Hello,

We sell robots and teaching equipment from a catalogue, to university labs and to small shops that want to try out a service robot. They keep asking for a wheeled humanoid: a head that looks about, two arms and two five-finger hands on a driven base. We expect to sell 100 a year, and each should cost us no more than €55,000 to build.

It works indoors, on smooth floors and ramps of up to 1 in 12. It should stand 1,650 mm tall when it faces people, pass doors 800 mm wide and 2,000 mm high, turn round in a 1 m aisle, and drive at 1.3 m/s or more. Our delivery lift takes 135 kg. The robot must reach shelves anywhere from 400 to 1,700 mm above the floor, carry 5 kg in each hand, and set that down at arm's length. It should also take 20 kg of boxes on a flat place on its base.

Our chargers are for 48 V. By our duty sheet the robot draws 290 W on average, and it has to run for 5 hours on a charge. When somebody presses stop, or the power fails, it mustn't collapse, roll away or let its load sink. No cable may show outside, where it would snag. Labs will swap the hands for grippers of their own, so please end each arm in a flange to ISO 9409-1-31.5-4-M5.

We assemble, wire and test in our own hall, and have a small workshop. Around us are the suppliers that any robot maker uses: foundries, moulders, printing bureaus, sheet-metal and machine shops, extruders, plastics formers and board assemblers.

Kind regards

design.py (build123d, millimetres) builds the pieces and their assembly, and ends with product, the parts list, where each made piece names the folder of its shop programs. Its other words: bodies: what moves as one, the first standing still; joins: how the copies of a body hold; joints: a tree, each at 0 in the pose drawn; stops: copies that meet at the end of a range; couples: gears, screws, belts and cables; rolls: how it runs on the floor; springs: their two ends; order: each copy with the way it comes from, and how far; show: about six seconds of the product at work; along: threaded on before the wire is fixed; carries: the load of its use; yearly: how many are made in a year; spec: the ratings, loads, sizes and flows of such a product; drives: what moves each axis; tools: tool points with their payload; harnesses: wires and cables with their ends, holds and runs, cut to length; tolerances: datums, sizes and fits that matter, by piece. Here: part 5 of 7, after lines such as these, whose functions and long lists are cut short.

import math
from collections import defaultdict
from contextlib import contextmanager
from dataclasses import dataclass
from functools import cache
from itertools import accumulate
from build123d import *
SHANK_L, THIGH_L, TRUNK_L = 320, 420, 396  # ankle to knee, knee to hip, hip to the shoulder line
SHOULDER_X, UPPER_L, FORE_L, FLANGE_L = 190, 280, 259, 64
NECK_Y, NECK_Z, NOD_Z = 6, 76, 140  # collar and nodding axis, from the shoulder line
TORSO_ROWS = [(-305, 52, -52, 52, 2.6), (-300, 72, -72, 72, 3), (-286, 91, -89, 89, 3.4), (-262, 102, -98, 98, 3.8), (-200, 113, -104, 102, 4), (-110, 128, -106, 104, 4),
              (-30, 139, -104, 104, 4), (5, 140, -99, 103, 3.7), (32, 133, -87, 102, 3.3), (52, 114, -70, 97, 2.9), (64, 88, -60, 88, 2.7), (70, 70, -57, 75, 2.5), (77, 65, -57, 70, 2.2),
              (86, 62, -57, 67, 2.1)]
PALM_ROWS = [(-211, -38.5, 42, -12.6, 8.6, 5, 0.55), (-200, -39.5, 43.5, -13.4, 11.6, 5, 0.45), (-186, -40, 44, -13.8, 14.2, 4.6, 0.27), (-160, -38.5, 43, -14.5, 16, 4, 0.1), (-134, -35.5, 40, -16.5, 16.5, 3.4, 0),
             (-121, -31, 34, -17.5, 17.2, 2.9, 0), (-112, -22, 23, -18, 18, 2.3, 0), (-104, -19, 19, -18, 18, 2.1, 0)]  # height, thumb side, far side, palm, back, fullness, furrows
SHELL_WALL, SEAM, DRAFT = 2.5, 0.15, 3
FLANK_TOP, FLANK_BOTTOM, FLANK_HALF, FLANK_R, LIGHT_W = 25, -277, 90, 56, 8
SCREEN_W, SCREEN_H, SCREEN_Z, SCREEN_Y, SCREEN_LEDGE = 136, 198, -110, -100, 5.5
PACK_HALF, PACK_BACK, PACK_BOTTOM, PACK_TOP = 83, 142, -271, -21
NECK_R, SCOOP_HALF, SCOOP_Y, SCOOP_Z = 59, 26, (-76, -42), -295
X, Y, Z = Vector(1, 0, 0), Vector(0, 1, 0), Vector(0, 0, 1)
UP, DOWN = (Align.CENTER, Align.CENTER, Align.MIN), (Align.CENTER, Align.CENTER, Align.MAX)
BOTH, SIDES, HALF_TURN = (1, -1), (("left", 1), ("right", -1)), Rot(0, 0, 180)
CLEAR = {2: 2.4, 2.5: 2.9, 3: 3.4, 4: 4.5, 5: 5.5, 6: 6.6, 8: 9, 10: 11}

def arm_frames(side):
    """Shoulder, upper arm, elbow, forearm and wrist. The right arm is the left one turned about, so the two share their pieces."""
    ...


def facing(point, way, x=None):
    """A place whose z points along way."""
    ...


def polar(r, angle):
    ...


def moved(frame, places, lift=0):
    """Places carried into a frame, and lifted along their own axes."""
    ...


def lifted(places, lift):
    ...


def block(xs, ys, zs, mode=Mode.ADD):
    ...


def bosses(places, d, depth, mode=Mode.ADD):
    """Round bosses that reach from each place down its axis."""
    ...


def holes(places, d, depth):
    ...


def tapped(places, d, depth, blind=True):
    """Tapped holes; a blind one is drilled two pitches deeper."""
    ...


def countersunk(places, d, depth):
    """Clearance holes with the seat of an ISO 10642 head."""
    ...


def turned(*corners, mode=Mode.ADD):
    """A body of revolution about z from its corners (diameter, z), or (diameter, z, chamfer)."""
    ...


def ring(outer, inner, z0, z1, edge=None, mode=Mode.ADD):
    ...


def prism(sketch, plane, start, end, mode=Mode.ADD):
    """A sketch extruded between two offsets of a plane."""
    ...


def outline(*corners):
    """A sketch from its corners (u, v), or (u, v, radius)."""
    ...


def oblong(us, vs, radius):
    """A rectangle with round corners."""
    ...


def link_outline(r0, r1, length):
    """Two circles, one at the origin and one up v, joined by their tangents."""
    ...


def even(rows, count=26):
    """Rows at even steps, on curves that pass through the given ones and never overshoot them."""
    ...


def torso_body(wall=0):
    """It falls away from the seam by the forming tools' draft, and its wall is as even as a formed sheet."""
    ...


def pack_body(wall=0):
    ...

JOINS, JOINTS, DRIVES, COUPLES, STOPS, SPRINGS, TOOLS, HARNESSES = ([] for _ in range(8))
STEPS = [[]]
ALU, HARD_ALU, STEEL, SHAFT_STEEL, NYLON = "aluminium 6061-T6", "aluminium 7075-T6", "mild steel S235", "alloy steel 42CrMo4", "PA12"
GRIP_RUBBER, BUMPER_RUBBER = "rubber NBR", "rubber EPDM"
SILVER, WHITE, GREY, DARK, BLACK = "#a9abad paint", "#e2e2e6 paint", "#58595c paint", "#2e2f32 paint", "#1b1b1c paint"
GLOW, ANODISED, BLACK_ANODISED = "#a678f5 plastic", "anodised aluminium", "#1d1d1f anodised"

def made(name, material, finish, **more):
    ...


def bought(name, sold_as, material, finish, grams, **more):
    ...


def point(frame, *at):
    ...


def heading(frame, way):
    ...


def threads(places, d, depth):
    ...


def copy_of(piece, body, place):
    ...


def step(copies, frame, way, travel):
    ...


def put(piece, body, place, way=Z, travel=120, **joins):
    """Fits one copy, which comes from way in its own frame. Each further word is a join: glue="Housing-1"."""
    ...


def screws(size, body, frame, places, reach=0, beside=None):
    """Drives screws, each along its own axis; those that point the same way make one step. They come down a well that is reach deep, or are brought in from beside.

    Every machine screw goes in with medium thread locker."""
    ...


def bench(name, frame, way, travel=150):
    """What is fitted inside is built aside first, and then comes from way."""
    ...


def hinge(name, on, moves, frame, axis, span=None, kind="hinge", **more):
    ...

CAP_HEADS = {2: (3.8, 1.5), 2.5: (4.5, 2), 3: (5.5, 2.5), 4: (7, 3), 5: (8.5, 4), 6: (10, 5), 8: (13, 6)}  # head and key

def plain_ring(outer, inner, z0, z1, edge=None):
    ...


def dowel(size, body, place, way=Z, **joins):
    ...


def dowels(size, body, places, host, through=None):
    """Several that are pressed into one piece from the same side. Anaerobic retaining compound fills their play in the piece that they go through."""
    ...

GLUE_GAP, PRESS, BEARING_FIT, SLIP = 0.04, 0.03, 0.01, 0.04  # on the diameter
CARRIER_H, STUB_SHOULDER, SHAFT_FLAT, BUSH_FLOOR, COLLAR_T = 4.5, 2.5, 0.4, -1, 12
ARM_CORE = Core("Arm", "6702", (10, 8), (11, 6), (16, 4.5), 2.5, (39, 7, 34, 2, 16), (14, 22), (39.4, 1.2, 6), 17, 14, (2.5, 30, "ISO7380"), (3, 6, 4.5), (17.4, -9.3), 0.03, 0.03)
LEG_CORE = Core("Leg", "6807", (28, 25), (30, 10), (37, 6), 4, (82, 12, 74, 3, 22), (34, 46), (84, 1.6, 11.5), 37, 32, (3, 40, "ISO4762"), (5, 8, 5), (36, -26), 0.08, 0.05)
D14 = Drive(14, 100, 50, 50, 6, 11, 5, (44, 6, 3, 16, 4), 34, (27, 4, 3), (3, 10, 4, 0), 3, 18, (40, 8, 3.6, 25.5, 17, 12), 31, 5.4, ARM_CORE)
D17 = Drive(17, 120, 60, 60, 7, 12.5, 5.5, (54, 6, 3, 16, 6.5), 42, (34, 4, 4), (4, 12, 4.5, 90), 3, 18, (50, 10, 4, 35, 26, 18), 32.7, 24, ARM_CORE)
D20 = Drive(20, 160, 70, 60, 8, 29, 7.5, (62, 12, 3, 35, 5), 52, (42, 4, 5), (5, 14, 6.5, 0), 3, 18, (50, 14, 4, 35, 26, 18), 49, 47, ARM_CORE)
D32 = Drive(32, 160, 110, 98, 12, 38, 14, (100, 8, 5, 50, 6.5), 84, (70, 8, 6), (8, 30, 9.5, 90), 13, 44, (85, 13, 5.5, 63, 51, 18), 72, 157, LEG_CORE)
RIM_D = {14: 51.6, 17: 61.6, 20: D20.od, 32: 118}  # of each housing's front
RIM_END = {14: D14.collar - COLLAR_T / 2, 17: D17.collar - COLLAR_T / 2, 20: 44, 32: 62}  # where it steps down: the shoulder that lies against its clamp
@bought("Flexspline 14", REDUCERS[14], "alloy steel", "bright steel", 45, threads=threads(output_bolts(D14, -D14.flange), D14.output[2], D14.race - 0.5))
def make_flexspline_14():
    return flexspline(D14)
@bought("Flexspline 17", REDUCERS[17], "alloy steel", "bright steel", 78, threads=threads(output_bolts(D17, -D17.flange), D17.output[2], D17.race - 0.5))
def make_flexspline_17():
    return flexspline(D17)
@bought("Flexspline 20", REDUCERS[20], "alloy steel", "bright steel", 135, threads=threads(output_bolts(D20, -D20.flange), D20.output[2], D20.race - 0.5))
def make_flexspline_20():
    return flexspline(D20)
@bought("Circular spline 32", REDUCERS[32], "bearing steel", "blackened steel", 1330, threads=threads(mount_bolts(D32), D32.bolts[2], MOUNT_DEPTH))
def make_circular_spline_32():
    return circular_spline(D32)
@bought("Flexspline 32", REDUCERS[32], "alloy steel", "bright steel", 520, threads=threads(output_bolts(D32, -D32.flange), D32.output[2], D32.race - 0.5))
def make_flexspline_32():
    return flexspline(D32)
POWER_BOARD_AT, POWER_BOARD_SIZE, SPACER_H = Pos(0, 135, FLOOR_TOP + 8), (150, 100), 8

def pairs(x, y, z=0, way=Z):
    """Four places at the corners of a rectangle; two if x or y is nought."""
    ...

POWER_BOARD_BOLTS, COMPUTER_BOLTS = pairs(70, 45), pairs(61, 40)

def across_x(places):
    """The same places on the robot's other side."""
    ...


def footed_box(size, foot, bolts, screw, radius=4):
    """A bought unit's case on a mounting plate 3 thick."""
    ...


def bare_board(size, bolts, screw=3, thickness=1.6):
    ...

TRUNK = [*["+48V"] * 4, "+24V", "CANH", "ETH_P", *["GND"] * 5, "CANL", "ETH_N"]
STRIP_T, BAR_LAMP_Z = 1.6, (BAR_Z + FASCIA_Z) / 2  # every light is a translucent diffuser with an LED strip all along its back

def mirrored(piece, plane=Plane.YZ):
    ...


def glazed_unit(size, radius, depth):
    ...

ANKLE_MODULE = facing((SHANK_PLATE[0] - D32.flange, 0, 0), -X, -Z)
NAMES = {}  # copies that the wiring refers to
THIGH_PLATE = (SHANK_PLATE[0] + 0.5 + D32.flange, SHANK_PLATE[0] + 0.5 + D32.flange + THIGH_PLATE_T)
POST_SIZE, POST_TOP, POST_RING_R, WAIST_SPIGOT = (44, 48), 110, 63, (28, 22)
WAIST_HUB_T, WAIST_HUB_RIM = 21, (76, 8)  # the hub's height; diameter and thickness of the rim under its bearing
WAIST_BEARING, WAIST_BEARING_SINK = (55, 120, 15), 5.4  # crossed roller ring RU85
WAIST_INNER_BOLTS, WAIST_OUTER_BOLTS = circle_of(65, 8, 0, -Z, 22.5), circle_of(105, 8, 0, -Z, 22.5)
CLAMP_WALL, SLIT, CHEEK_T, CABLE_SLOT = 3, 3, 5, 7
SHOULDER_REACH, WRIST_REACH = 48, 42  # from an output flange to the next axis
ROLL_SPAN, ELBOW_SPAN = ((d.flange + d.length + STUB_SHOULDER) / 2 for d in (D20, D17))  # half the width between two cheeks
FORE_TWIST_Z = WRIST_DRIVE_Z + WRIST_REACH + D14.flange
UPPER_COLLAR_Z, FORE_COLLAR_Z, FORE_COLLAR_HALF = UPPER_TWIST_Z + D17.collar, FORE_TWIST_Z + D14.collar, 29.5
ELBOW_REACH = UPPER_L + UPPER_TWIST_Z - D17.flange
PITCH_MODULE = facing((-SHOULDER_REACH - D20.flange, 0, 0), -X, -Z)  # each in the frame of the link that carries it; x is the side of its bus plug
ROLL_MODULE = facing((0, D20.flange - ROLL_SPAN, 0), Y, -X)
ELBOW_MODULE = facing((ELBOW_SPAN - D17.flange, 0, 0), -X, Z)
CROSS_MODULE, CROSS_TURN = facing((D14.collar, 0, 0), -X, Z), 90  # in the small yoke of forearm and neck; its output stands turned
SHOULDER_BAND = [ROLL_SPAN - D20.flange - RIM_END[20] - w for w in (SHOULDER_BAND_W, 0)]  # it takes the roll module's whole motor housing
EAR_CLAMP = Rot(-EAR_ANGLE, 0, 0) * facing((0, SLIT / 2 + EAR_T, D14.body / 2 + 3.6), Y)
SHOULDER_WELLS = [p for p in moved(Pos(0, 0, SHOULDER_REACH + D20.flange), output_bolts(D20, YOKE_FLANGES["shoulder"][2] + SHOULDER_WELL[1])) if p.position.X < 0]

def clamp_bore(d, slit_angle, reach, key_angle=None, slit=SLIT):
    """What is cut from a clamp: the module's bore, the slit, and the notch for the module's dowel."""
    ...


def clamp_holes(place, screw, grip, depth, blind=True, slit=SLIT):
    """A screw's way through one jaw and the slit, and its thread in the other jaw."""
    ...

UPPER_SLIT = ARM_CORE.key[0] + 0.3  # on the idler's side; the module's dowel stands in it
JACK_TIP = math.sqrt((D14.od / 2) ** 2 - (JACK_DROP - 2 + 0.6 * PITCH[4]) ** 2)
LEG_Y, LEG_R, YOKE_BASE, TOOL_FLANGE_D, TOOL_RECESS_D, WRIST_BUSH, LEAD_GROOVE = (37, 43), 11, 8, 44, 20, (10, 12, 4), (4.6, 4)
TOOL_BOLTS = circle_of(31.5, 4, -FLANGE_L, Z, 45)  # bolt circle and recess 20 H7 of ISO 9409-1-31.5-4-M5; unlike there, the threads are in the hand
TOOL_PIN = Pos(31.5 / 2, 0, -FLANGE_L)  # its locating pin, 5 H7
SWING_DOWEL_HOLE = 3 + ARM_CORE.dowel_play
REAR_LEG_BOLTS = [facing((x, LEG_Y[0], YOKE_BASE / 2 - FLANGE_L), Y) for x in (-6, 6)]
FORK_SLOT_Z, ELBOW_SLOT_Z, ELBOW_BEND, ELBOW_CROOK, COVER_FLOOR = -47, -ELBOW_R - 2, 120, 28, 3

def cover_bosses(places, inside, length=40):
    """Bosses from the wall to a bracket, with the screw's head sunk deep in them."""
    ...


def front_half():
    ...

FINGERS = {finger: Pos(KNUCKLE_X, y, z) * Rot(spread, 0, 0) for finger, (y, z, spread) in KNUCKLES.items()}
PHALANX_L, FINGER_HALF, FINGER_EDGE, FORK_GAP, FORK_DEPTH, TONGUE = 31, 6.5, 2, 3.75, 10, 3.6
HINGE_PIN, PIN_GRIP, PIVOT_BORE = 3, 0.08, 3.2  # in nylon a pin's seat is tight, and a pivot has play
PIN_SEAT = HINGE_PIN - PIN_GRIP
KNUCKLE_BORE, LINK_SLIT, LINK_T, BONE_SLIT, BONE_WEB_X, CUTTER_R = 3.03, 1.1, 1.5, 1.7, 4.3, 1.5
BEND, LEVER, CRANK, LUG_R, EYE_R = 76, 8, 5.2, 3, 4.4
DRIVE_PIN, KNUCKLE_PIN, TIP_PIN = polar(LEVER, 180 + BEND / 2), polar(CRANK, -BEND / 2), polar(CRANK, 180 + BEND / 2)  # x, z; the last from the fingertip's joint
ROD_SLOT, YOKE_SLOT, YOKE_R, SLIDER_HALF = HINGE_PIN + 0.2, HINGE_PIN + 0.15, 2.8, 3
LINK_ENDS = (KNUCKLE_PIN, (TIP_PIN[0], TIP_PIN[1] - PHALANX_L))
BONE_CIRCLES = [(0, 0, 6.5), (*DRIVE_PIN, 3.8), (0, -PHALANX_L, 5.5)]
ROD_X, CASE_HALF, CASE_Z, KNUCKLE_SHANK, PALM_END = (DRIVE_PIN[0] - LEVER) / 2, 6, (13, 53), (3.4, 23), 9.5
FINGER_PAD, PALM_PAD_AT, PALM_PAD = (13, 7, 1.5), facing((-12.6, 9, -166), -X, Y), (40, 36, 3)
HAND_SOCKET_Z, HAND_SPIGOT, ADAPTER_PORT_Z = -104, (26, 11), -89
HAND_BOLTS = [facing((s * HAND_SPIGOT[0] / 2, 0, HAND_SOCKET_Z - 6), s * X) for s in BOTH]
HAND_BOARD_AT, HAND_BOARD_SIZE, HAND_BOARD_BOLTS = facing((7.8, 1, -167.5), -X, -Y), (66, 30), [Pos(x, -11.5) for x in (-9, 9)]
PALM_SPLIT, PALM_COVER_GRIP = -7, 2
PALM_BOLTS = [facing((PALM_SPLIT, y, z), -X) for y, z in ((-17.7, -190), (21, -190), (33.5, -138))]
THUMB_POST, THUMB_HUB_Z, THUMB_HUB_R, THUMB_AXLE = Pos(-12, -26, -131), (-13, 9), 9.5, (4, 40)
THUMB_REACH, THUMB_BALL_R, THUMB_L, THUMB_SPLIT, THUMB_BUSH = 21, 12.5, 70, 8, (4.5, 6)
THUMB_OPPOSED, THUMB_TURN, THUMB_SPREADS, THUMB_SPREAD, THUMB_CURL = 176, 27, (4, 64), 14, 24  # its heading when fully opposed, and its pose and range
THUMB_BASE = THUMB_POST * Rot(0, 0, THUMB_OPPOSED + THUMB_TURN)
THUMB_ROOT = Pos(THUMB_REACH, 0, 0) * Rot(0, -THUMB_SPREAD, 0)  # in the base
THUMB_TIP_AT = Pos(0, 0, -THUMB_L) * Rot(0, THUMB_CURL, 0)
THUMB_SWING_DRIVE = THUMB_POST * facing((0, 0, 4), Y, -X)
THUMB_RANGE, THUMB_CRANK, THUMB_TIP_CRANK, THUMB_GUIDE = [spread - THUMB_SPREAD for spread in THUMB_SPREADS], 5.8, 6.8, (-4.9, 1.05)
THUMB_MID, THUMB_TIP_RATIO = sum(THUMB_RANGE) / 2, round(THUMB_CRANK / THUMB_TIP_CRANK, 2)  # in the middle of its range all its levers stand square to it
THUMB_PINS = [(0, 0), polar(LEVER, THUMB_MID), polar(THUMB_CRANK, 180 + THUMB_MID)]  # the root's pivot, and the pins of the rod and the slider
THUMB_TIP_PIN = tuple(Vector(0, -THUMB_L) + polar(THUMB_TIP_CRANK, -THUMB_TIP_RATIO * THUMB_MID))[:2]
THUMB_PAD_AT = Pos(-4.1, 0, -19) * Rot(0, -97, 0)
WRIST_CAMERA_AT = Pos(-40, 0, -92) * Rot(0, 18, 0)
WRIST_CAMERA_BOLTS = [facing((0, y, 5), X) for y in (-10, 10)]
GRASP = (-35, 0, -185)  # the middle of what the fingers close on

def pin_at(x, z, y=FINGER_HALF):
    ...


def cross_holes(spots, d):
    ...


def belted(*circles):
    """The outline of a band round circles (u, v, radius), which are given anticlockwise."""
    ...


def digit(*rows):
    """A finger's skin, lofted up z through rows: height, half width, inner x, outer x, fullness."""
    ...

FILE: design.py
@made("Hand adapter", ALU, BLACK_ANODISED)
def make_hand_adapter():
    """Has the spigot, the pin and the bolt circle of ISO 9409-1-31.5-4-M5, tapped."""
    top, (spigot, length) = -FLANGE_L, HAND_SPIGOT
    with BuildPart() as part:
        turned((14, HAND_SOCKET_Z - length), (spigot, HAND_SOCKET_Z - length, 0.5), (spigot, HAND_SOCKET_Z + 4), (37, HAND_SOCKET_Z + 4, 0.5), (37, -94, 1), (29, -94), (29, -84), (41, -84, 1), (41, top, 0.5),
               (20 - SLIP, top), (20 - SLIP, top + 2.5, 0.4), (14, top + 2.5))
        tapped(TOOL_BOLTS, 5, 10)
        holes([TOOL_PIN], 5, 5)
        tapped(HAND_BOLTS, 3, 7, blind=False)
        holes([facing((-15, 0, ADAPTER_PORT_Z), -X)], 7, 10)
    return part.part


@made("Wrist camera bracket", NYLON, BLACK)
def make_wrist_camera_bracket():
    with BuildPart() as part:
        with BuildSketch(Plane.XY.offset(HAND_SOCKET_Z)):
            Circle(21)
            add(outline((-43.5, -15.5), (0, -20), (32, -5, 3), (32, 5, 3), (0, 20), (-43.5, 15.5)))
            Circle(HAND_SPIGOT[0] / 2 + 0.15, mode=Mode.SUBTRACT)
        extrude(amount=4)
        add(WRIST_CAMERA_AT * Solid.make_box(3, 30, 22, Plane((0, -15, -11))))
        holes(moved(WRIST_CAMERA_AT, WRIST_CAMERA_BOLTS, 3), CLEAR[3], 3)
        holes([WRIST_CAMERA_AT * facing((3, 0, 5), X)], 7, 3)
    return part.part


@bought("Wrist camera", "time-of-flight camera 36 x 28 x 21, 8 V 2 W, with its own processor: grasp points by CAN, pictures by Wi-Fi; with lead", "aluminium and glass", "#3c3d3f paint", 32, threads=threads(WRIST_CAMERA_BOLTS, 3, 6))
def make_wrist_camera():
    with BuildPart() as part:
        block((-28, 0), (-18, 18), (-8, 13))
        chamfer(part.edges(), 1)
        holes([facing((-14, y, -8), -Z) for y in (-8, 8)], 9, 1)
        holes(WRIST_CAMERA_BOLTS, 3, 6)
    return part.part


def palm_section(z, y0, y1, front, back, fullness, furrow):
    """Round the palm. Furrows part it into one lobe for each finger; they are deeper on the back."""
    half = [(0, 1), (0.125, 0.2), (0.25, 0), (0.375, 0.2), (0.5, 1), (0.625, 0.2), (0.75, 0), (0.87, 0), (0.965, 0)]
    stations = [(-v, dip) for v, dip in half[:0:-1]] + half
    points = []
    for side, share in ((1, 1), (-1, 0.4)):
        for v, dip in [(-1, 0), *stations]:
            u = (1 - abs(v) ** fullness) ** (1 / fullness) * (1 - share * furrow * dip)
            points.append(Vector((front + back + side * u * (back - front)) / 2, (y0 + y1 + side * v * (y1 - y0)) / 2, z))
    return Wire([Edge.make_spline(points, periodic=True, parameters=list(range(len(points) + 1)))])


def case_pocket(frame):
    """An actuator's bed and the way of its rod."""
    side, bed = 2 * CASE_HALF + 0.2, frame * Pos(ROD_X, 0, CASE_Z[0] - 0.1)
    return [bed * Box(side, side, CASE_Z[1] - CASE_Z[0] + 0.2, align=UP, mode=Mode.PRIVATE), bed * Box(5, 5, CASE_Z[0] - 5, align=DOWN, mode=Mode.PRIVATE)]


@cache
def palm_body():
    """It ends in four lobes on an arch, and swells into the ball of the thumb."""
    ends = [(frame * Pos(0, y, z)).position for frame in FINGERS.values() for y, z in ((-10.3, 17), (-7.2, PALM_END), (7.2, PALM_END))]
    lobes = outline((-60, -90), (-60, -170), *[(p.Y, p.Z, 3 if k % 3 else 0.8) for k, p in enumerate(ends) if k], (60, -165), (60, -90))
    low, high = THUMB_HUB_Z
    with BuildPart() as thenar:
        with BuildSketch(Plane.XZ):
            with BuildLine():
                side = Line((THUMB_HUB_R, low - 2), (THUMB_HUB_R, high + 3))
                crown = TangentArc(side @ 1, (0, high + 3 + THUMB_HUB_R), tangent=(0, 1))
                tail = TangentArc(side @ 0, (1, low - 30), tangent=(0, -1))
                Polyline(tail @ 1, (0, low - 30), crown @ 1)
            make_face()
        revolve(axis=Axis.Z)
    with BuildPart() as body:
        add(Solid.make_loft([palm_section(*row) for row in even(PALM_ROWS, 16)]))
        prism(lobes, Plane.YZ, -30, 30, Mode.INTERSECT)
        add(THUMB_POST * thenar.part)
        add([cut for frame in (*FINGERS.values(), THUMB_SWING_DRIVE) for cut in case_pocket(frame)], mode=Mode.SUBTRACT)
    return body.part


def palm_cover_zone(less=0):
    top, step_y, step_z = -119 - less, -16 + less, -151.5 - less
    return extrude(Plane.YZ.offset(PALM_SPLIT) * outline((-60, -230), (60, -230), (60, top), (step_y, top), (step_y, step_z), (-60, step_z)), 30, dir=-X, mode=Mode.PRIVATE)


def knuckle_outline(more=0):
    back, top = KNUCKLE_SHANK
    return belted((0, 0, EYE_R + more), (*KNUCKLE_PIN, LUG_R + more), (back - 1, top - 1, 1 + more), (-2.8, top - 1, 1 + more))


@made("Left palm", NYLON, DARK)
def make_left_palm():
    (low, high), (axle, axle_l), floor = THUMB_HUB_Z, THUMB_AXLE, HAND_BOARD_AT.position.X + 0.6
    room = outline((-33, -184.6), (35.5, -184.6), (35.5, -146), (29, -142), (29, -134.5), (20, -134.5), (20, -121), (7, -113), (-7, -113), (-7, -134.5), (-22, -134.5), (-33, -146))
    aside = THUMB_POST * Rot(0, 0, THUMB_OPPOSED + BEND)
    with BuildPart() as hollow:
        add(palm_cover_zone())
        prism(room, Plane.YZ, PALM_SPLIT, floor)
        holes(moved(HAND_BOARD_AT, HAND_BOARD_BOLTS), 5.5, 1)
        for frame in FINGERS.values():
            prism(knuckle_outline(0.1), Plane(frame * Plane.XZ.location), -TONGUE - 0.1, TONGUE + 0.1)
            add(frame * Solid.make_box(20, 2 * TONGUE + 0.2, CASE_Z[0], Plane((-20, -TONGUE - 0.1, 0))))
        bosses([Pos(0, 0, HAND_SOCKET_Z + 1)], HAND_SPIGOT[0] + 0.25, 15)
        prism(Rot(0, 0, -90) * link_outline(THUMB_HUB_R + 0.5, THUMB_BALL_R + 0.5, THUMB_REACH), Plane(aside), low - 0.25, high + 0.25)  # in which the thumb's base swings
        prism(oblong((-20, 1), (-THUMB_HUB_R - 0.6, THUMB_HUB_R + 0.6), 1), Plane(THUMB_POST), low - 0.25, high + 0.25)
        bosses([THUMB_POST * Pos(0, 0, high + 0.25)], 2 * LEVER + 8.6, 12.2)  # and its lever
        add(THUMB_SWING_DRIVE * Solid.make_box(10, 5, CASE_Z[0], Plane((ROD_X, -2.5, 0))))
        bosses([THUMB_POST * Pos(0, 0, axle_l)], axle - PIN_GRIP, 1.5 * axle_l)
        bosses(moved(HAND_BOARD_AT, HAND_BOARD_BOLTS), 1.7, 4.5)
        bosses(PALM_BOLTS, 1.7, 8.5)
    with BuildPart() as part:
        add(palm_body())
        add(hollow.part, mode=Mode.SUBTRACT)
        countersunk(lifted(HAND_BOLTS, 4.5), 3, 6)
        holes(lifted(HAND_BOLTS, 8), 6.8, 3.5)
    return part.part


@made("Left palm cover", NYLON, DARK)
def make_left_palm_cover():
    wide, high, thick = PALM_PAD
    with BuildPart() as part:
        add(palm_body())
        add(palm_cover_zone(SEAM), mode=Mode.INTERSECT)
        prism(oblong((-wide / 2 - 0.3, wide / 2 + 0.3), (-high / 2 - 0.3, high / 2 + 0.3), 9.3), Plane(PALM_PAD_AT), 0, 2 * thick, Mode.SUBTRACT)
        holes(lifted(PALM_BOLTS, 10), 2.5, 10)
        holes(lifted(PALM_BOLTS, 10), 4.6, 10 - PALM_COVER_GRIP)
    return part.part


@made("Right palm", NYLON, DARK)
def make_right_palm():
    return mirrored(make_left_palm(), Plane.XZ)


@made("Right palm cover", NYLON, DARK)
def make_right_palm_cover():
    return mirrored(make_left_palm_cover(), Plane.XZ)


def grip_pad(long, wide, thick, radius):
    with BuildPart() as part:
        prism(oblong((-long / 2, long / 2), (-wide / 2, wide / 2), radius), Plane.XY, 0, thick)
    return part.part


@made("Palm pad", GRIP_RUBBER, "black rubber")
def make_palm_pad():
    return grip_pad(*PALM_PAD, 9)


@made("Finger pad", GRIP_RUBBER, "black rubber")
def make_finger_pad():
    return grip_pad(*FINGER_PAD, 3)


@made("Hand board", "FR4", "green")
def make_hand_board():
    return bare_board(HAND_BOARD_SIZE, HAND_BOARD_BOLTS, 2.2, 1)


FINGER_DRIVE = "micro linear servo actuator 8 V, lead screw, stroke 10, 100 N, with hardened, slotted rod end and lead"
ROD_FORCE, ROD_SPEED = (100, 150), 12  # N, rated and peak; mm a second


@bought("Finger actuator case", FINGER_DRIVE, "aluminium", BLACK, 19)
def make_finger_actuator_case():
    with BuildPart() as part:
        prism(oblong((ROD_X - CASE_HALF, ROD_X + CASE_HALF), (-CASE_HALF, CASE_HALF), 2), Plane.XY, *CASE_Z)
        chamfer(part.edges().group_by(Axis.Z)[0], 0.9)
        holes([facing((ROD_X, 0, CASE_Z[0]), -Z)], 4.06, 18)
    return part.part


@bought("Finger actuator rod", FINGER_DRIVE, "steel", "blackened steel", 3)
def make_finger_actuator_rod():
    """About the slot in its flat end."""
    slot = LEVER + DRIVE_PIN[0] + 0.1
    with BuildPart() as part:
        bosses([facing((ROD_X, 0, 7.5), -Z)], 4, 18)
        with BuildSketch(Plane.XZ), Locations((ROD_X, 0)):
            SlotCenterToCenter(slot, 2 * YOKE_R)
            Rectangle(3.6, 8, align=(Align.CENTER, Align.MIN))
            SlotCenterToCenter(slot, ROD_SLOT, mode=Mode.SUBTRACT)
        extrude(amount=LINK_SLIT - 0.2, both=True)
    return part.part


@made("Knuckle", "phosphor bronze", DARK)
def make_knuckle():
    """The bearing of a finger's root. Its shank lies along the actuator, whose pull it takes on a shoulder."""
    top, seat = KNUCKLE_SHANK[1], ROD_X + CASE_HALF + GLUE_GAP
    with BuildPart() as part:
        with BuildSketch(Plane.XZ):
            add(knuckle_outline())
            add(outline((-10, CASE_Z[0]), (seat, CASE_Z[0], 1.2), (seat, top + 1), (-10, top + 1)), mode=Mode.SUBTRACT)
        extrude(amount=TONGUE, both=True)
        prism(oblong((-LINK_SLIT, LINK_SLIT), (-20, PALM_END), 1), Plane.YZ, -20, 20, Mode.SUBTRACT)
        cross_holes([(0, 0)], KNUCKLE_BORE)
        cross_holes([KNUCKLE_PIN], HINGE_PIN)
    return part.part


@made("Finger bone", HARD_ALU, BLACK_ANODISED)
def make_finger_bone():
    """Forked at both ends, with a slit for the slider between the forks."""
    with BuildPart() as part:
        prism(belted(*BONE_CIRCLES), Plane.XZ, -FINGER_HALF, FINGER_HALF)
        fillet(part.edges().filter_by(Axis.Y, reverse=True), FINGER_EDGE)
        for zs in ((-FORK_DEPTH, 20), (-PHALANX_L - 20, FORK_DEPTH - PHALANX_L)):
            prism(oblong((-FORK_GAP, FORK_GAP), zs, CUTTER_R), Plane.YZ, -20, 20, Mode.SUBTRACT)
        block((-20, BONE_WEB_X), (-BONE_SLIT, BONE_SLIT), (-PHALANX_L, 0), Mode.SUBTRACT)
        cross_holes([circle[:2] for circle in BONE_CIRCLES], HINGE_PIN)
    return part.part


def bone_pad_place():
    """On the flat of the bone's inner side, between its forks."""
    (x0, z0, r0), (x1, z1, r1) = BONE_CIRCLES[1:]
    out = math.degrees(math.atan2(z1 - z0, x1 - x0) - math.acos((r0 - r1) / math.hypot(x1 - x0, z1 - z0)))
    return Pos(x0, 0, z0) * Rot(0, 90 - out, 0) * Pos(-9, 0, r0)


def tip_tongue(lug):
    """Turns in the fork before it; the slider lies in its slit."""
    eyes = [(0, 0, EYE_R), (*lug, LUG_R), (0, -7, 3.2)]
    prism(belted(*(eyes if lug[0] < 0 else eyes[::-1])), Plane.XZ, -TONGUE + 0.05, TONGUE - 0.05)
    block((-20, 20), (-LINK_SLIT, LINK_SLIT), (-8.5, 20), Mode.SUBTRACT)
    cross_holes([(0, 0)], PIVOT_BORE)
    cross_holes([lug], PIN_SEAT)


def tip_pad_place(length):
    return Pos(-13.4, 0, 11.5 - length) * Rot(0, -59, 0)


def fingertip(length):
    """Slim and nearly straight, with its last 18 mm bent toward the palm."""
    with BuildPart() as part:
        add(digit((-length, 2, -19, -16, 2.2), (1.5 - length, 3.6, -19.8, -12.8, 2.4), (5 - length, 4.7, -18.6, -9.2, 2.6), (18 - length, 5.6, -10.4, 0.6, 2.6), (-10, 5.8, -6, 5, 2.6), (-6.2, 5.2, -4.8, 4.8, 3)))
        add(tip_pad_place(length) * Solid.make_box(FINGER_PAD[0] + 0.6, 20, 6, Plane((-FINGER_PAD[0] / 2 - 0.3, -10, 0))), mode=Mode.SUBTRACT)
        tip_tongue(TIP_PIN)
    return part.part


TIP_LENGTHS = {"Fingertip": 48, "Little fingertip": 36}


@made("Fingertip", NYLON, DARK)
def make_fingertip():
    return fingertip(TIP_LENGTHS["Fingertip"])


@made("Little fingertip", NYLON, DARK)
def make_little_fingertip():
    return fingertip(TIP_LENGTHS["Little fingertip"])


def stroke_per_degree(lever, sweep):
    """Of a yoke whose pin swings through sweep. Its true sine keeps within 0.1 mm of this mean, which is the play of its slot"""
    return math.radians(lever) * math.cos(math.radians(sweep / 4))


def slider(bar, sweep, yokes, forks):
    """Yokes: pin, its crank, and where the web meets the bar. Forks: from and to which height they straddle a hinge pin, which guides them."""
    slots = [[(math.copysign(polar(crank, angle)[0], x), z) for angle in (sweep / 2, 0)] for (x, z), crank, _ in yokes]
    with BuildPart() as part:
        with BuildSketch(Plane.XZ):
            add(bar)
            for (inner, outer), (_, _, root) in zip(slots, yokes):
                add([belted((*outer, YOKE_R), (*root, 2)), belted((*outer, YOKE_R), (*inner, YOKE_R))])
            add([belted((*inner, YOKE_SLOT / 2), (*outer, YOKE_SLOT / 2)) for inner, outer in slots], mode=Mode.SUBTRACT)
            add([belted((0, low, wide / 2), (0, high, wide / 2)) for low, high, wide in forks], mode=Mode.SUBTRACT)
        extrude(amount=LINK_T / 2, both=True)
    return part.part


@made("Finger slider", "spring steel", "blackened steel")
def make_finger_slider():
    """It runs between the root's pin and the bone's web, and straddles the tip's pin."""
    stroke, back, end = BEND * stroke_per_degree(CRANK, BEND), BONE_WEB_X - 0.15, -PHALANX_L - 7.4
    bar = outline((YOKE_SLOT / 2, 0.5, 0.8), (0, -stroke), (-1, -10, 1), (-SLIDER_HALF, -22), (-SLIDER_HALF, end, 1), (SLIDER_HALF, end, 1), (SLIDER_HALF, -24), (back, -21), (back, 0.5, 0.8))
    return slider(bar, BEND, [(LINK_ENDS[0], CRANK, (1.5, -9)), (LINK_ENDS[1], CRANK, (-0.8, 4.6 - PHALANX_L))], [(-stroke, 2, YOKE_SLOT), (end - 1, 0.1 - PHALANX_L, YOKE_SLOT)])


@made("Thumb slider", "spring steel", "blackened steel")
def make_thumb_slider():
    """It runs between the floor of its slit and the actuator's case, and passes the root's bush."""
    (floor, case), step_z, end = THUMB_GUIDE, -CASE_Z[1] - 6, -THUMB_L - 5.5
    bar = outline((floor, -7), (floor, step_z), (-SLIDER_HALF, step_z - 4), (-SLIDER_HALF, end, 1), (SLIDER_HALF, end, 1), (THUMB_TIP_CRANK, end + 1), (SLIDER_HALF, -THUMB_L), (SLIDER_HALF, step_z - 4), (case, step_z), (case, -18), (-2, -9))
    return slider(bar, THUMB_RANGE[1] - THUMB_RANGE[0], [(THUMB_PINS[2], THUMB_CRANK, (-2.8, -11)), (THUMB_TIP_PIN, THUMB_TIP_CRANK, (0.8, 6 - THUMB_L))],
                  [(-5.4, 2, THUMB_BUSH[0] + 0.2), (end - 1, 1 - THUMB_L, YOKE_SLOT)])


THUMB_SWING_PIN = Pos(*polar(LEVER, -THUMB_OPPOSED - BEND / 2), THUMB_HUB_Z[1])


@made("Left thumb base", NYLON, DARK)
def make_left_thumb_base():
    """A slice of the ball of the thumb, which turns on an axle along the hand and swells into the fork of the thumb's root."""
    (low, high), rod_z, lever, tunnel = THUMB_HUB_Z, (THUMB_POST.inverse() * THUMB_SWING_DRIVE).position.Z, -THUMB_OPPOSED - BEND / 2, (-11, -4.5)
    with BuildPart() as part:
        ring(2 * THUMB_HUB_R, 0, low, high, 0.5)
        add(Solid.make_cone(5.4, 11.7, THUMB_REACH - 4, Plane.YZ))
        add(Pos(THUMB_REACH, 0, 0) * Rot(90, 0, 0) * Solid.make_sphere(THUMB_BALL_R))
        bosses([THUMB_SWING_PIN], 6.4, 11.5)
        block((THUMB_REACH - 9.3, 50), (-FORK_GAP, FORK_GAP), (-20, 8.8), Mode.SUBTRACT)
        holes([THUMB_ROOT * pin_at(*spot, 15) for spot in THUMB_PINS], PIN_SEAT, 30)
        prism(Rot(0, 0, lever) * outline((3, -1.4), (-3, -9.2), (14, -14), (14, 14), (-3, 9.2), (3, 1.4)), Plane.XY, rod_z - LINK_SLIT, rod_z + LINK_SLIT, Mode.SUBTRACT)
        prism(Rot(0, 0, lever + BEND / 2) * outline((4.7, 0.5), (14, 0.5), (14, 14), (4.7, 14)), Plane.XY, rod_z - 2.3, rod_z + 2.3, Mode.SUBTRACT)
        holes([THUMB_SWING_PIN], PIN_SEAT, 10)
        holes([Pos(0, 0, high)], THUMB_AXLE[0] + PIVOT_BORE - HINGE_PIN, high - low)
        prism(outline((14, FORK_GAP), (5, FORK_GAP), (0, 0), polar(14, 135), polar(14, 190), polar(14, 240), (-2, -6.6), (4, -5.8), (9, -FORK_GAP), (14, -FORK_GAP)), Plane.XY, *tunnel, Mode.SUBTRACT)  # for the thumb's lead
    return part.part


@made("Right thumb base", NYLON, DARK)
def make_right_thumb_base():
    return mirrored(make_left_thumb_base(), Plane.XZ)


@cache
def thumb_body():
    """It closes round the ball of its base, and tapers to the last joint."""
    with BuildPart() as body:
        add(digit((-THUMB_L - 5, 6, -2.2, 2.4, 3), (-THUMB_L - 3, 6.8, -4.4, 4.8, 3), (2 - THUMB_L, 7.3, -6, 8.4, 3), (-53, 8.8, -7.2, 15.6, 3), (-32, 10.4, -9.4, 16.8, 2.8), (-14, 11.2, -10.2, 17.6, 2.7),
                  (-5, 10.2, -9, 17, 2.6), (0, 7.5, -6, 14.5, 2.4)))
        add(Rot(90, 0, 0) * Solid.make_sphere(THUMB_BALL_R + 0.5), mode=Mode.SUBTRACT)
        prism(outline((-20, -13), (6, -8), (13, 2), (-20, 2)), Plane.XZ, -20, 20, Mode.SUBTRACT)
    return body.part


def thumb_cover_zone(less=0):
    return Solid.make_box(20, 40, 70, Plane((THUMB_SPLIT + less, -20, -CASE_Z[1] - 3 + less)))


@made("Thumb bone", NYLON, DARK)
def make_thumb_bone():
    with BuildPart() as part:
        add(thumb_body())
        add(thumb_cover_zone(), mode=Mode.SUBTRACT)
        prism(belted((0, 0, EYE_R - 1), (1.2, -12, 3.4)), Plane.XZ, -TONGUE + 0.05, TONGUE - 0.05)
        add(case_pocket(Rot(0, 180, 0)), mode=Mode.SUBTRACT)
        prism(outline((-3.2, -6), (-12, -6), (-12, -12.5), (-8, -15), (-6.4, -40), (2, -40), (2, -20), (-3.2, -17)), Plane.XZ, -4.6, 4.6, Mode.SUBTRACT)  # for the actuator's lead
        prism(outline((20, 10), (-9, 10), (-9, -12), (-7.4, -16), (THUMB_GUIDE[0] - 0.2, -40), (THUMB_GUIDE[0] - 0.2, 4 - THUMB_L), (20, 4 - THUMB_L)), Plane.XZ, -LINK_SLIT, LINK_SLIT, Mode.SUBTRACT)
        block((-20, 20), (-FORK_GAP, FORK_GAP), (-THUMB_L - 10, 6.5 - THUMB_L), Mode.SUBTRACT)
        cross_holes([(0, 0)], THUMB_BUSH[0])
        cross_holes([(0, -THUMB_L)], PIN_SEAT)
    return part.part


@made("Thumb cover", NYLON, DARK)
def make_thumb_cover():
    with BuildPart() as part:
        add(thumb_body())
        add(thumb_cover_zone(GLUE_GAP), mode=Mode.INTERSECT)
        add(case_pocket(Rot(0, 180, 0)), mode=Mode.SUBTRACT)
    return part.part


@bought("Thumb bush", "plain bush 3 x 4.5 x 6, sintered bronze, oiled", "sintered bronze", "bronze", 0.4)
def make_thumb_bush():
    return plain_ring(THUMB_BUSH[0] + 2 * PRESS, KNUCKLE_BORE, 0, THUMB_BUSH[1], 0.2)


@made("Thumb tip", NYLON, DARK)
def make_thumb_tip():
    lug = (THUMB_TIP_AT.inverse() * pin_at(*THUMB_TIP_PIN)).position
    with BuildPart() as part:
        add(digit((-32, 2, -1.6, 1.6, 2.2), (-30, 3.9, -3.3, 3.2, 2.4), (-24, 5.6, -4.6, 4.8, 2.6), (-13, 7, -6, 6.4, 2.6), (-6.4, 6.2, -5, 5.2, 3)))
        add(THUMB_PAD_AT * Solid.make_box(FINGER_PAD[0] + 0.6, 20, 6, Plane((-FINGER_PAD[0] / 2 - 0.3, -10, 0))), mode=Mode.SUBTRACT)
        tip_tongue((lug.X, lug.Z))
    return part.part


def fit_finger_drive(joint, frame, body, span, lever):
    """An actuator on body, whose rod turns joint through span. As drawn, its pin stands at the angle lever from the middle of its swing."""
    ratio, arm = stroke_per_degree(LEVER, span[1] - span[0]), polar(LEVER / 1000, (span[1] - span[0]) / 2)[0]
    case, rod = step([copy_of("Finger actuator case", body, frame), copy_of("Finger actuator rod", f"{joint} rod", frame * Pos(0, 0, ratio * lever))], frame, -X, 25)
    DRIVES.append({"joint": joint, "by": [case, rod], "rated": round(ROD_FORCE[0] * arm, 2), "peak": round(ROD_FORCE[1] * arm, 2), "speed": round(ROD_SPEED / ratio)})
    NAMES[joint] = case
    return case, rod


def yoked(name, body, frame, joint, span, lever, *between):
    """A rod or slider on body, whose yoke follows a pin as joint turns."""
    ratio = stroke_per_degree(lever, span[1] - span[0])
    hinge(name, body, name, frame, Z, [round(ratio * end, 2) for end in span], "slide")
    COUPLES.append({"follows": name, "drive": joint, "ratio": round(ratio, 4), "between": list(between)})


def cross_pins(length, body, frame, host, *spots):
    dowels(f"{HINGE_PIN}x{length}", body, [frame * pin_at(*spot, -length / 2) for spot in spots], host)
    STEPS[-1][-1]["travel"] = 20
    return STEPS[-1][-1]["put"]


def hand_frames(side):
    """The wrist, and what carries a place of the left hand over to this one."""
    wrist = arm_frames(side)[4]
    flip = lambda v: (v[0], side * v[1], v[2])
    return wrist, lambda p: wrist * facing(flip(point(p, 0, 0, 0)), flip(heading(p, Z)), flip(heading(p, X)))


def fit_finger(name, finger, frame, hand, palm):
    """A finger is built on the bench with its knuckle and actuator, and bedded in the palm."""
    bone, tip, link, tip_at = f"{name} {finger} finger", f"{name} {finger} fingertip", f"{name} {finger} slider", frame * Pos(0, 0, -PHALANX_L)
    piece, span = "Little fingertip" if finger == "little" else "Fingertip", (0, BEND)
    with bench(bone, frame, -X, 40):
        knuckle = put("Knuckle", hand, frame)
        case, rod = fit_finger_drive(bone, frame, hand, span, -BEND / 2)
        with bench(tip, frame, -Z, 15):
            tip_copy = put(piece, tip, tip_at)
            bar = put("Finger slider", link, frame * Pos(0, 0, -stroke_per_degree(CRANK, BEND) * BEND / 2 - KNUCKLE_PIN[1]), Z, 15)
            tip_pin, = cross_pins(6, tip, frame, tip_copy, LINK_ENDS[1])
        knuckle_pin, = cross_pins(6, hand, frame, knuckle, KNUCKLE_PIN)
        bone_copy = put("Finger bone", bone, frame, X, 25)
        _, drive_pin, _ = cross_pins(12, bone, frame, bone_copy, (0, 0), DRIVE_PIN, (0, -PHALANX_L))
        put("Finger pad", bone, frame * bone_pad_place(), Z, 10, glue=bone_copy)
        put("Finger pad", tip, tip_at * tip_pad_place(TIP_LENGTHS[piece]), Z, 10, glue=tip_copy)
    JOINS.extend([[case, knuckle, "glue"], [case, palm, "glue"], [knuckle, palm, "glue"]])
    hinge(bone, hand, bone, frame, Y, span)
    hinge(tip, bone, tip, tip_at, Y, span)
    yoked(f"{bone} rod", hand, frame * Pos(ROD_X, 0, CASE_Z[0]), bone, span, LEVER, rod, drive_pin)
    yoked(link, bone, frame, bone, span, CRANK, bar, knuckle_pin)
    COUPLES.append({"follows": tip, "drive": bone, "ratio": 1, "between": [tip_pin, bar]})


def fit_thumb(name, handed, hand, palm):
    base, bone, tip, link = (f"{name} {part}" for part in ("thumb swing", "thumb", "thumb tip", "thumb slider"))
    base_at, frame, swing_at, swing = handed(THUMB_BASE), handed(THUMB_BASE * THUMB_ROOT), handed(THUMB_SWING_DRIVE), (-THUMB_TURN, BEND - THUMB_TURN)
    drive_at = frame * Rot(0, 180, 0)
    with bench(base, handed(Pos()), -X, 50):
        bone_copy = put("Thumb bone", bone, frame)
        with bench(tip, frame, (1, 0, -0.5), 30):
            tip_copy = put("Thumb tip", tip, frame * THUMB_TIP_AT)
            put("Finger pad", tip, frame * THUMB_TIP_AT * THUMB_PAD_AT, Z, 10, glue=tip_copy)
            bar = put("Thumb slider", link, frame, Z, 15)
            tip_pin, = cross_pins(6, tip, frame, tip_copy, THUMB_TIP_PIN)
        cross_pins(14, bone, frame, bone_copy, (0, -THUMB_L))
        put("Thumb bush", bone, frame * pin_at(0, 0, -THUMB_BUSH[1] / 2), Z, 15, press=bone_copy)
        bender, bend_rod = fit_finger_drive(bone, drive_at, bone, THUMB_RANGE, -THUMB_MID)
        put("Thumb cover", bone, frame, X, 20, glue=bone_copy)
        base_copy = put(f"{name.title()} thumb base", base, base_at, Z, 25)
        _, drive_pin, root_pin = cross_pins(18, base, frame, base_copy, *THUMB_PINS)
        swinger, swing_rod = fit_finger_drive(base, swing_at, hand, swing, THUMB_TURN - BEND / 2)
        swing_pin = dowel(f"{HINGE_PIN}x10", base, handed(THUMB_BASE * THUMB_SWING_PIN * Pos(0, 0, -10)), press=base_copy)
    dowel("{}x{}".format(*THUMB_AXLE), hand, handed(THUMB_POST * Pos(0, 0, -THUMB_AXLE[1] / 2)), press=palm)
    JOINS.extend([[bender, bone_copy, "glue"], [swinger, palm, "glue"]])
    hinge(base, hand, base, swing_at, Y, swing)
    hinge(bone, base, bone, frame, -Y, THUMB_RANGE)
    hinge(tip, bone, tip, frame * THUMB_TIP_AT, -Y, [round(THUMB_TIP_RATIO * end) for end in THUMB_RANGE])
    yoked(f"{base} rod", hand, swing_at * Pos(ROD_X, 0, CASE_Z[0]), base, swing, LEVER, swing_rod, swing_pin)
    yoked(f"{bone} rod", bone, drive_at * Pos(ROD_X, 0, CASE_Z[0]), bone, THUMB_RANGE, LEVER, bend_rod, drive_pin)
    yoked(link, bone, frame, bone, THUMB_RANGE, THUMB_CRANK, bar, root_pin)
    COUPLES.append({"follows": tip, "drive": bone, "ratio": THUMB_TIP_RATIO, "between": [tip_pin, bar]})

def fit_hand(name, side):
    (wrist, handed), hand = hand_frames(side), f"{name} hand"
    with bench(hand, wrist, -Z, 30):
        palm = put(f"{name.title()} palm", hand, wrist)
        board_at = wrist * Pos(0, (side - 1) * HAND_BOARD_AT.position.Y, 0) * HAND_BOARD_AT
        NAMES[f"{hand} board"] = put("Hand board", hand, board_at, Z, 40)
        screws("TAPPING 2.2x4.5", hand, board_at, lifted(HAND_BOARD_BOLTS, 1), 15)
        for finger, frame in FINGERS.items():
            fit_finger(name, finger, handed(frame), hand, palm)
        fit_thumb(name, handed, hand, palm)
        with bench(f"{name} wrist camera", wrist, Z, 30):
            put("Wrist camera bracket", hand, wrist, glue=palm)
            NAMES[f"{name} wrist camera"] = put("Wrist camera", hand, wrist * WRIST_CAMERA_AT, -X, 20)
            screws("ISO4762 M3x8", hand, wrist * WRIST_CAMERA_AT, lifted(WRIST_CAMERA_BOLTS, 3))
        adapter = NAMES[f"{hand} adapter"] = put("Hand adapter", hand, wrist, Z, 40)
        screws("ISO10642 M3x10", hand, wrist, lifted(HAND_BOLTS, 4.5))
        dowel("5x8", hand, wrist * TOOL_PIN * Pos(0, 0, -4), press=adapter)
        NAMES[f"{name} wrist yoke"] = put("Wrist yoke", hand, wrist, Z, 30)
        screws("ISO10642 M5x16", hand, wrist, lifted(TOOL_BOLTS, YOKE_BASE))
    screws("ISO10642 M4x12", hand, wrist, lifted(REAR_LEG_BOLTS + moved(HALF_TURN, REAR_LEG_BOLTS), LEG_Y[1] - LEG_Y[0]))
    NAMES[f"{name} wrist cable cover"] = put("Wrist cable cover", hand, wrist * Rot(0, 0, 90 + 90 * side), -Y, 20, glue=NAMES[f"{name} wrist idler leg"])
    with bench(f"{name} palm cover", wrist, -X, 12):
        put("Palm pad", hand, handed(PALM_PAD_AT), Z, 10, glue=put(f"{name.title()} palm cover", hand, wrist))
    STEPS[-1][-1] = {"put": STEPS[-1][-1]["put"], "path": [heading(wrist, move) for move in (-5 * X, side * 90 * Y)]}  # it slides in under the thumb
    screws("TAPPING 2.2x9.5", hand, Pos(), [handed(place) for place in lifted(PALM_BOLTS, PALM_COVER_GRIP)])
    TOOLS.append({"on": palm, "at": point(wrist, *GRASP), "payload_kg": 5})


# ---- Torso: two plates with four clamps between them, for the waist
FRAME_Y, FRAME_T, FRAME_COLLAR_T = 41, 4, 16
WAIST_Z = POST_TOP + WAIST_HUB_T + D20.flange - TRUNK_L
WAIST_MODULE = facing((0, 0, WAIST_Z), Z, X)
WAIST_BEARING_AT = Pos(0, 0, POST_TOP + WAIST_HUB_RIM[1] - TRUNK_L)
WAIST_SEAT_AT, WAIST_SEAT_T, WAIST_SEAT_H = WAIST_BEARING_AT * Pos(0, 0, WAIST_BEARING[2]), 12, 28
WAIST_SEAT_BOLTS = [facing((x, s * FRAME_Y, WAIST_SEAT_H - 7), s * Y) for s in BOTH for x in (-36, -23, 23, 36)]
NECK_MODULE = facing((0, NECK_Y, NOD_Z - WRIST_REACH - D14.flange), -Z, -X)
COLLAR_SEAT = RIM_END[20] + FRAME_COLLAR_T / 2
WAIST_COLLAR, NECK_COLLAR = WAIST_MODULE * Pos(0, 0, COLLAR_SEAT), NECK_MODULE * Pos(0, 0, D14.collar)
SHOULDER_COLLARS = [Rot(0, 0, 90 - 90 * s) * Pos(SHOULDER_X, 0, 0) * PITCH_MODULE * Pos(0, 0, COLLAR_SEAT) for s in BOTH]
WING_HALF, WAIST_WING, WING_SCREW = 15, 78, {14: 4, 20: 5}
FLANK_BOLTS = [facing((WAIST_WING, y, 0), X) for y in (-9, 9)]
FLANK_TOP_BOLTS = [facing((28, y, -FRAME_COLLAR_T / 2), -Z) for y in (-33, 33)]
CHEST_BOLTS = [facing((s * x, -FRAME_Y - FRAME_T, z), Y) for s in BOTH for x, z in ((84, -50), (42, -228))]
BACK_BOLTS = [facing((s * x, FRAME_Y + FRAME_T, z), Y) for s in BOTH for x, z in ((60, -46), (52, -192))]
WELL_D, WELL_L = 7.5, PACK_BACK - SHELL_WALL - GLUE_GAP - FRAME_Y - FRAME_T
HUB_AT, HUB_SIZE, HUB_BOARD_BOLTS = facing((0, FRAME_Y - SPACER_H, -100), -Y, X), (120, 76), pairs(55, 33)
TORSO_COMPUTER_AT = facing((0, FRAME_Y + FRAME_T + SPACER_H, -125), Y, -X)
SPEAKER_AT, SPEAKER_BOLTS = facing((0, -FRAME_Y - FRAME_T, -186), -Y, X), pairs(30, 0)
BARS_Y, BARS_Z, BAR_RISE, FLANK_LAMP_SIZE = 3, (-143, -163, -183), 6, (110, 54)
LAMP_SEAT, RIGHT_LAMP_SEAT = (facing((s * 103, BARS_Y, BARS_Z[1]), -s * X, (0, *polar(1, BAR_RISE))) for s in BOTH)


def frame_bolts(d, offset=0):
    """Where the two frame plates are screwed to a clamp whose module lies offset from their middle."""
    return [facing((x * (d.body / 2 - 11), s * FRAME_Y - offset, 0), s * Y) for s in BOTH for x in BOTH]


def wing_clamp(d):
    return facing((d.body / 2 + 5.5, WING_HALF, 0), Y)


def frame_collar(d, thick, wings, offset=0):
    half = d.body / 2 + 4
    with BuildSketch() as plan:
        add(outline((-half, -FRAME_Y - offset), (half, -FRAME_Y - offset), (half, FRAME_Y - offset), (-half, FRAME_Y - offset)))
        add(oblong(wings, (-WING_HALF, WING_HALF), 2))
        add(clamp_bore(d, 0, wings[1] + 1, 180), mode=Mode.SUBTRACT)
    prism(plan.sketch, Plane.XY, -thick / 2, thick / 2)
    holes(lifted([wing_clamp(d)], 40), CAP_HEADS[WING_SCREW[d.size]][0] + 0.5, 40)
    clamp_holes(wing_clamp(d), WING_SCREW[d.size], WING_HALF - SLIT / 2, 10)
    tapped(frame_bolts(d, offset), 5, 9)


@made("Waist collar", ALU, ANODISED)
def make_waist_collar():
    with BuildPart() as part:
        frame_collar(D20, FRAME_COLLAR_T, (-WAIST_WING, WAIST_WING))
        tapped(FLANK_BOLTS + across_x(FLANK_BOLTS), 3, 7)
    return part.part


@made("Waist bearing seat", ALU, ANODISED)
def make_waist_bearing_seat():
    """Stands on the waist bearing's outer ring and carries both frame plates, so that the waist module has only the torque to pass."""
    outside, bore = WAIST_BEARING[1], D20.od + 2
    with BuildPart() as part:
        turned((bore, 1), (90, 1), (90, 0), (outside, 0), (outside, WAIST_SEAT_H), (bore, WAIST_SEAT_H))
        for s in BOTH:
            block((-outside, outside), (s * FRAME_Y, s * outside), (WAIST_SEAT_T, WAIST_SEAT_H), Mode.SUBTRACT)
        tapped(WAIST_OUTER_BOLTS, 5, 9)
        tapped(WAIST_SEAT_BOLTS, 5, 9)
    return part.part


@made("Shoulder collar", ALU, ANODISED)
def make_shoulder_collar():
    with BuildPart() as part:
        frame_collar(D20, FRAME_COLLAR_T, (-36, 42))
        tapped(FLANK_TOP_BOLTS, 3, 7)
    return part.part


@made("Neck collar", ALU, ANODISED)
def make_neck_collar():
    with BuildPart() as part:
        frame_collar(D14, COLLAR_T, (-31, 37), NECK_Y)
    return part.part


def collar_bolts(side):
    places = moved(WAIST_SEAT_AT, WAIST_SEAT_BOLTS) + moved(NECK_COLLAR, frame_bolts(D14, NECK_Y)) + [p for at in (WAIST_COLLAR, *SHOULDER_COLLARS) for p in moved(at, frame_bolts(D20))]
    return lifted([p for p in places if side * p.position.Y > 0], FRAME_T)


def frame_plate(side, windows):
    half = [(48, -250, 6), (74, -170, 20), (96, -50, 20), (96, 28, 8), (36, 40, 10), (21, 70, 4)]
    with BuildSketch() as plan:
        add(outline(*half, *[(-x, z, r) for x, z, r in half[::-1]]))
        for xs, zs in windows:
            add(oblong(xs, zs, 10), mode=Mode.SUBTRACT)
    prism(plan.sketch, Plane.XZ, *sorted((-side * FRAME_Y, -side * (FRAME_Y + FRAME_T))))
    holes(collar_bolts(side), CLEAR[5], FRAME_T)


@made("Torso front plate", ALU, ANODISED)
def make_torso_front_plate():
    with BuildPart() as part:
        frame_plate(-1, [((-56, 56), (-160, -45)), ((-45, 45), (-25, 20))])
        holes(lifted(CHEST_BOLTS, FRAME_T), CLEAR[4], FRAME_T)
        tapped(moved(SPEAKER_AT, SPEAKER_BOLTS), 4, FRAME_T, blind=False)
    return part.part


@made("Torso back plate", ALU, ANODISED)
def make_torso_back_plate():
    with BuildPart() as part:
        frame_plate(1, [((-45, 45), (-52, 20))])
        holes(lifted(CHEST_BOLTS, 2 * (FRAME_Y + FRAME_T)), 10, FRAME_T)  # for the driver
        tapped(BACK_BOLTS + moved(HUB_AT, HUB_BOARD_BOLTS, -SPACER_H) + moved(TORSO_COMPUTER_AT, COMPUTER_BOLTS, -SPACER_H), 3, FRAME_T, blind=False)
    return part.part


def branch(rail, can="CAN"):
    return [rail, "GND", f"{can}H", f"{can}L"]


HUB_SOCKETS = {"J1": ("Micro-Fit", (-20, -20), TRUNK),
               "J2": ("Micro-Fit", (0, 25), ["+24V", "CANH", "LEFT_CANH", "RIGHT_CANH", "ETH_P", "DIM", "GND", "CANL", "LEFT_CANL", "RIGHT_CANL", "ETH_N", None]),
               "J3": ("Micro-Fit", (28, -12), branch("WAIST_48V")), "J6": ("JST PH", (-33, -3), branch("NECK_48V")),
               "J4": ("Micro-Fit", (42, 25), branch("LEFT_PITCH_48V", "LEFT_CAN")), "J5": ("Micro-Fit", (-42, 25), branch("RIGHT_PITCH_48V", "RIGHT_CAN")),
               **{ref: ("JST PH", at, ["LAMP_24V", "LAMP_RETURN"]) for ref, at in (("J7", (50, -20)), ("J8", (-52, -24)), ("J9", (50, -2)))},
               "J10": ("Micro-Fit", (24, 25), branch("LEFT_ARM_48V", "LEFT_CAN")), "J11": ("Micro-Fit", (-24, 25), branch("RIGHT_ARM_48V", "RIGHT_CAN"))}


@made("Hub board", "FR4", "green")
def make_hub_board():
    return bare_board(HUB_SIZE, HUB_BOARD_BOLTS)


@bought("Speaker", "boxed speaker 4 ohm 5 W, with leads", "plastic", "black plastic", 60)
def make_speaker():
    with BuildPart() as part:
        footed_box((48, 36, 20), (36, 7), SPEAKER_BOLTS, 4)
        turned((0, 16), (10, 16), (30, 20), (0, 20), mode=Mode.SUBTRACT)
    return part.part


@bought("Chest screen", "touch display 9 inch, glass 136 x 198, USB-C, 5 V 5 W", "glass", "#3a3a3b plastic", 330)
def make_chest_screen():
    return glazed_unit((SCREEN_W, SCREEN_H), 8, 9)


def flank_zone(inset=0):
    """Seen from the side. The light guide is narrower along the front and back, where the skin slants away."""
    half, low, top, r = FLANK_HALF - 0.9 * inset, FLANK_BOTTOM + inset, FLANK_TOP - inset, FLANK_R - inset
    return oblong((-half, half), (low, top), r)


def flank_opening():
    return extrude(Plane.YZ * flank_zone(-0.3), 200, both=True, mode=Mode.PRIVATE)


def torso_openings():
    """For the neck, the waist and the shoulders."""
    r = NECK_R + 1.5
    half = [(r - 1, NECK_Y - r, r - NECK_Y - 1), (r + 0.2, 0), (r - 1, NECK_Y + r, r - 2)]
    neck = Pos(0, 0, NECK_Z - 15) * outline(*half, *[(-x, *rest) for x, *rest in half[::-1]])
    return [extrude(neck, 80, dir=Z, mode=Mode.PRIVATE), Solid.make_cylinder(36, 80, Plane((0, 0, TORSO_ROWS[0][0] - 70))), Solid.make_cylinder(D20.od / 2 + 1, 400, Plane.YZ.offset(-200))]


@cache
def torso_skin():
    with BuildPart() as skin:
        add(torso_body())
        add(torso_body(SHELL_WALL), mode=Mode.SUBTRACT)
        add(torso_openings(), mode=Mode.SUBTRACT)
        split(bisect_by=Plane.XY.offset(NECK_Z + 1), keep=Keep.BOTTOM)
    return skin.part


def screen_outline(more):
    return oblong((-SCREEN_W / 2 - more, SCREEN_W / 2 + more), (SCREEN_Z - SCREEN_H / 2 - more, SCREEN_Z + SCREEN_H / 2 + more), 8 + more)


def screen_window(more, deep=20):
    """A prism on the screen's outline, which starts so deep behind the glass's face."""
    return extrude(Plane.XZ.offset(-SCREEN_Y - deep) * screen_outline(more), 40, mode=Mode.PRIVATE)


def waist_scoop(more=0):
    """The recess under the chest, ahead of the waist."""
    return extrude(Pos(0, 0, SCOOP_Z + more) * oblong((-SCOOP_HALF - more, SCOOP_HALF + more), (SCOOP_Y[0] - more, SCOOP_Y[1] + more), 12 + more), 20, dir=-Z, mode=Mode.PRIVATE)


@made("Chest shell", "ABS", SILVER)
def make_chest_shell():
    with BuildPart() as part:
        add(torso_skin())
        front_half()
        add([flank_opening(), waist_scoop(), screen_window(0.3)], mode=Mode.SUBTRACT)
    return part.part


@made("Screen frame", NYLON, "black plastic")
def make_screen_frame():
    """Bonded into the chest: the ledge for the glass, and the posts that stand on the front plate"""
    with BuildPart() as part:
        with BuildSketch(Plane.XZ.offset(-SCREEN_Y - SCREEN_LEDGE - 2)):
            add(screen_outline(7))
            with Locations(*[(place.position.X, place.position.Z) for place in CHEST_BOLTS]):
                Circle(15)
        extrude(amount=20)
        bosses(CHEST_BOLTS, 9, 70)
        add(torso_body(SHELL_WALL + GLUE_GAP), mode=Mode.INTERSECT)
        holes(CHEST_BOLTS, 5, 9)
        add([screen_window(0.3, 3), screen_window(-SCREEN_LEDGE)], mode=Mode.SUBTRACT)
    return part.part


@made("Waist scoop", NYLON, GREY)
def make_waist_scoop():
    with BuildPart() as part:
        add(waist_scoop(SHELL_WALL))
        add(torso_body(SHELL_WALL + GLUE_GAP), mode=Mode.INTERSECT)
        add(waist_scoop(), mode=Mode.SUBTRACT)
        holes([facing((0, sum(SCOOP_Y) / 2, SCOOP_Z), -Z, X) * place for place in GridLocations(8, 8, 5, 3)], 4, SHELL_WALL)  # sound outlet and air inlet
    return part.part


def pack_vents():
    """The air outlet"""
    with BuildSketch(Plane.XZ.offset(-PACK_BACK)) as slots:
        with Locations((0, -125)), GridLocations(0, 10, 1, 11):
            SlotOverall(100, 4)
    return extrude(slots.sketch, 5, mode=Mode.PRIVATE).solids()


@made("Back shell", "ABS", SILVER)
def make_back_shell():
    with BuildPart() as pack:
        add(pack_body())
        add(torso_body(SHELL_WALL / 2), mode=Mode.SUBTRACT)
    with BuildPart() as part:
        add(torso_skin())
        block((-200, 200), (-200, SEAM), (-400, 400), Mode.SUBTRACT)
        add(pack.part)
        add(pack_body(SHELL_WALL), mode=Mode.SUBTRACT)
        add([flank_opening(), *pack_vents()], mode=Mode.SUBTRACT)
        holes(lifted(BACK_BOLTS, WELL_L + 5), WELL_D, 10)
    return part.part


@made("Screw well", NYLON, "black plastic")
def make_screw_well():
    """Bonded into the pack, and screwed to the back plate"""
    with BuildPart() as part:
        turned((CLEAR[3], 0), (11, 0), (11, WELL_L - 8), (20, WELL_L - 2), (20, WELL_L), (WELL_D, WELL_L), (WELL_D, COVER_FLOOR), (CLEAR[3], COVER_FLOOR))
    return part.part


@cache
def flank_skin():
    with BuildPart() as skin:
        add(torso_skin())
        prism(flank_zone(), Plane.YZ, 0, 200, Mode.INTERSECT)
    return skin.part


def flank_bars(more=0):
    with BuildSketch() as bars:
        with Locations(*[(BARS_Y, z) for z in BARS_Z]):
            SlotOverall(108 + more, LIGHT_W + more, rotation=BAR_RISE)
    return bars.sketch


def flank_lamp_outline():
    with BuildSketch() as plate:
        with Locations((BARS_Y, BARS_Z[1])):
            RectangleRounded(FLANK_LAMP_SIZE[0] + 4, FLANK_LAMP_SIZE[1] + 2, 2, rotation=BAR_RISE)
    return plate.sketch


@made("Left flank", NYLON, GREY)
def make_left_flank():
    with BuildPart() as part:
        add(flank_skin())
        prism(flank_zone(LIGHT_W + 0.05), Plane.YZ, 0, 200, Mode.INTERSECT)
        prism(flank_bars(0.1), Plane.YZ, 0, 200, Mode.SUBTRACT)
        cover_bosses(moved(WAIST_COLLAR, FLANK_BOLTS) + moved(SHOULDER_COLLARS[0], FLANK_TOP_BOLTS), torso_body(SHELL_WALL / 2), 60)
    return part.part


@made("Left flank light", NYLON, GLOW)
def make_left_flank_light():
    with BuildPart() as part:
        add(flank_skin())
        prism(flank_zone(LIGHT_W), Plane.YZ, 0, 200, Mode.SUBTRACT)
    return part.part


@made("Left flank bars", NYLON, GLOW)
def make_left_flank_bars():
    """Three hollow diffusers on one plate, which carries their lamp."""
    x = LAMP_SEAT.position.X
    with BuildPart() as hollows:
        prism(flank_bars(-2.4), Plane.YZ, x, 200)
        add(torso_body(SHELL_WALL), mode=Mode.INTERSECT)
    with BuildPart() as part:
        prism(flank_bars(), Plane.YZ, x + 1, 200)
        add(torso_body(), mode=Mode.INTERSECT)
        prism(flank_lamp_outline(), Plane.YZ, x, x + 2)
        add(hollows.part, mode=Mode.SUBTRACT)
    return part.part


@bought("Flank lamp", "LED sheet 24 V 2 W, violet, cut to 110 x 54, with leads", "polyimide and silicone", "white plastic", 12)
def make_flank_lamp():
    with BuildPart() as part:
        Box(*FLANK_LAMP_SIZE, STRIP_T, align=UP)
    return part.part
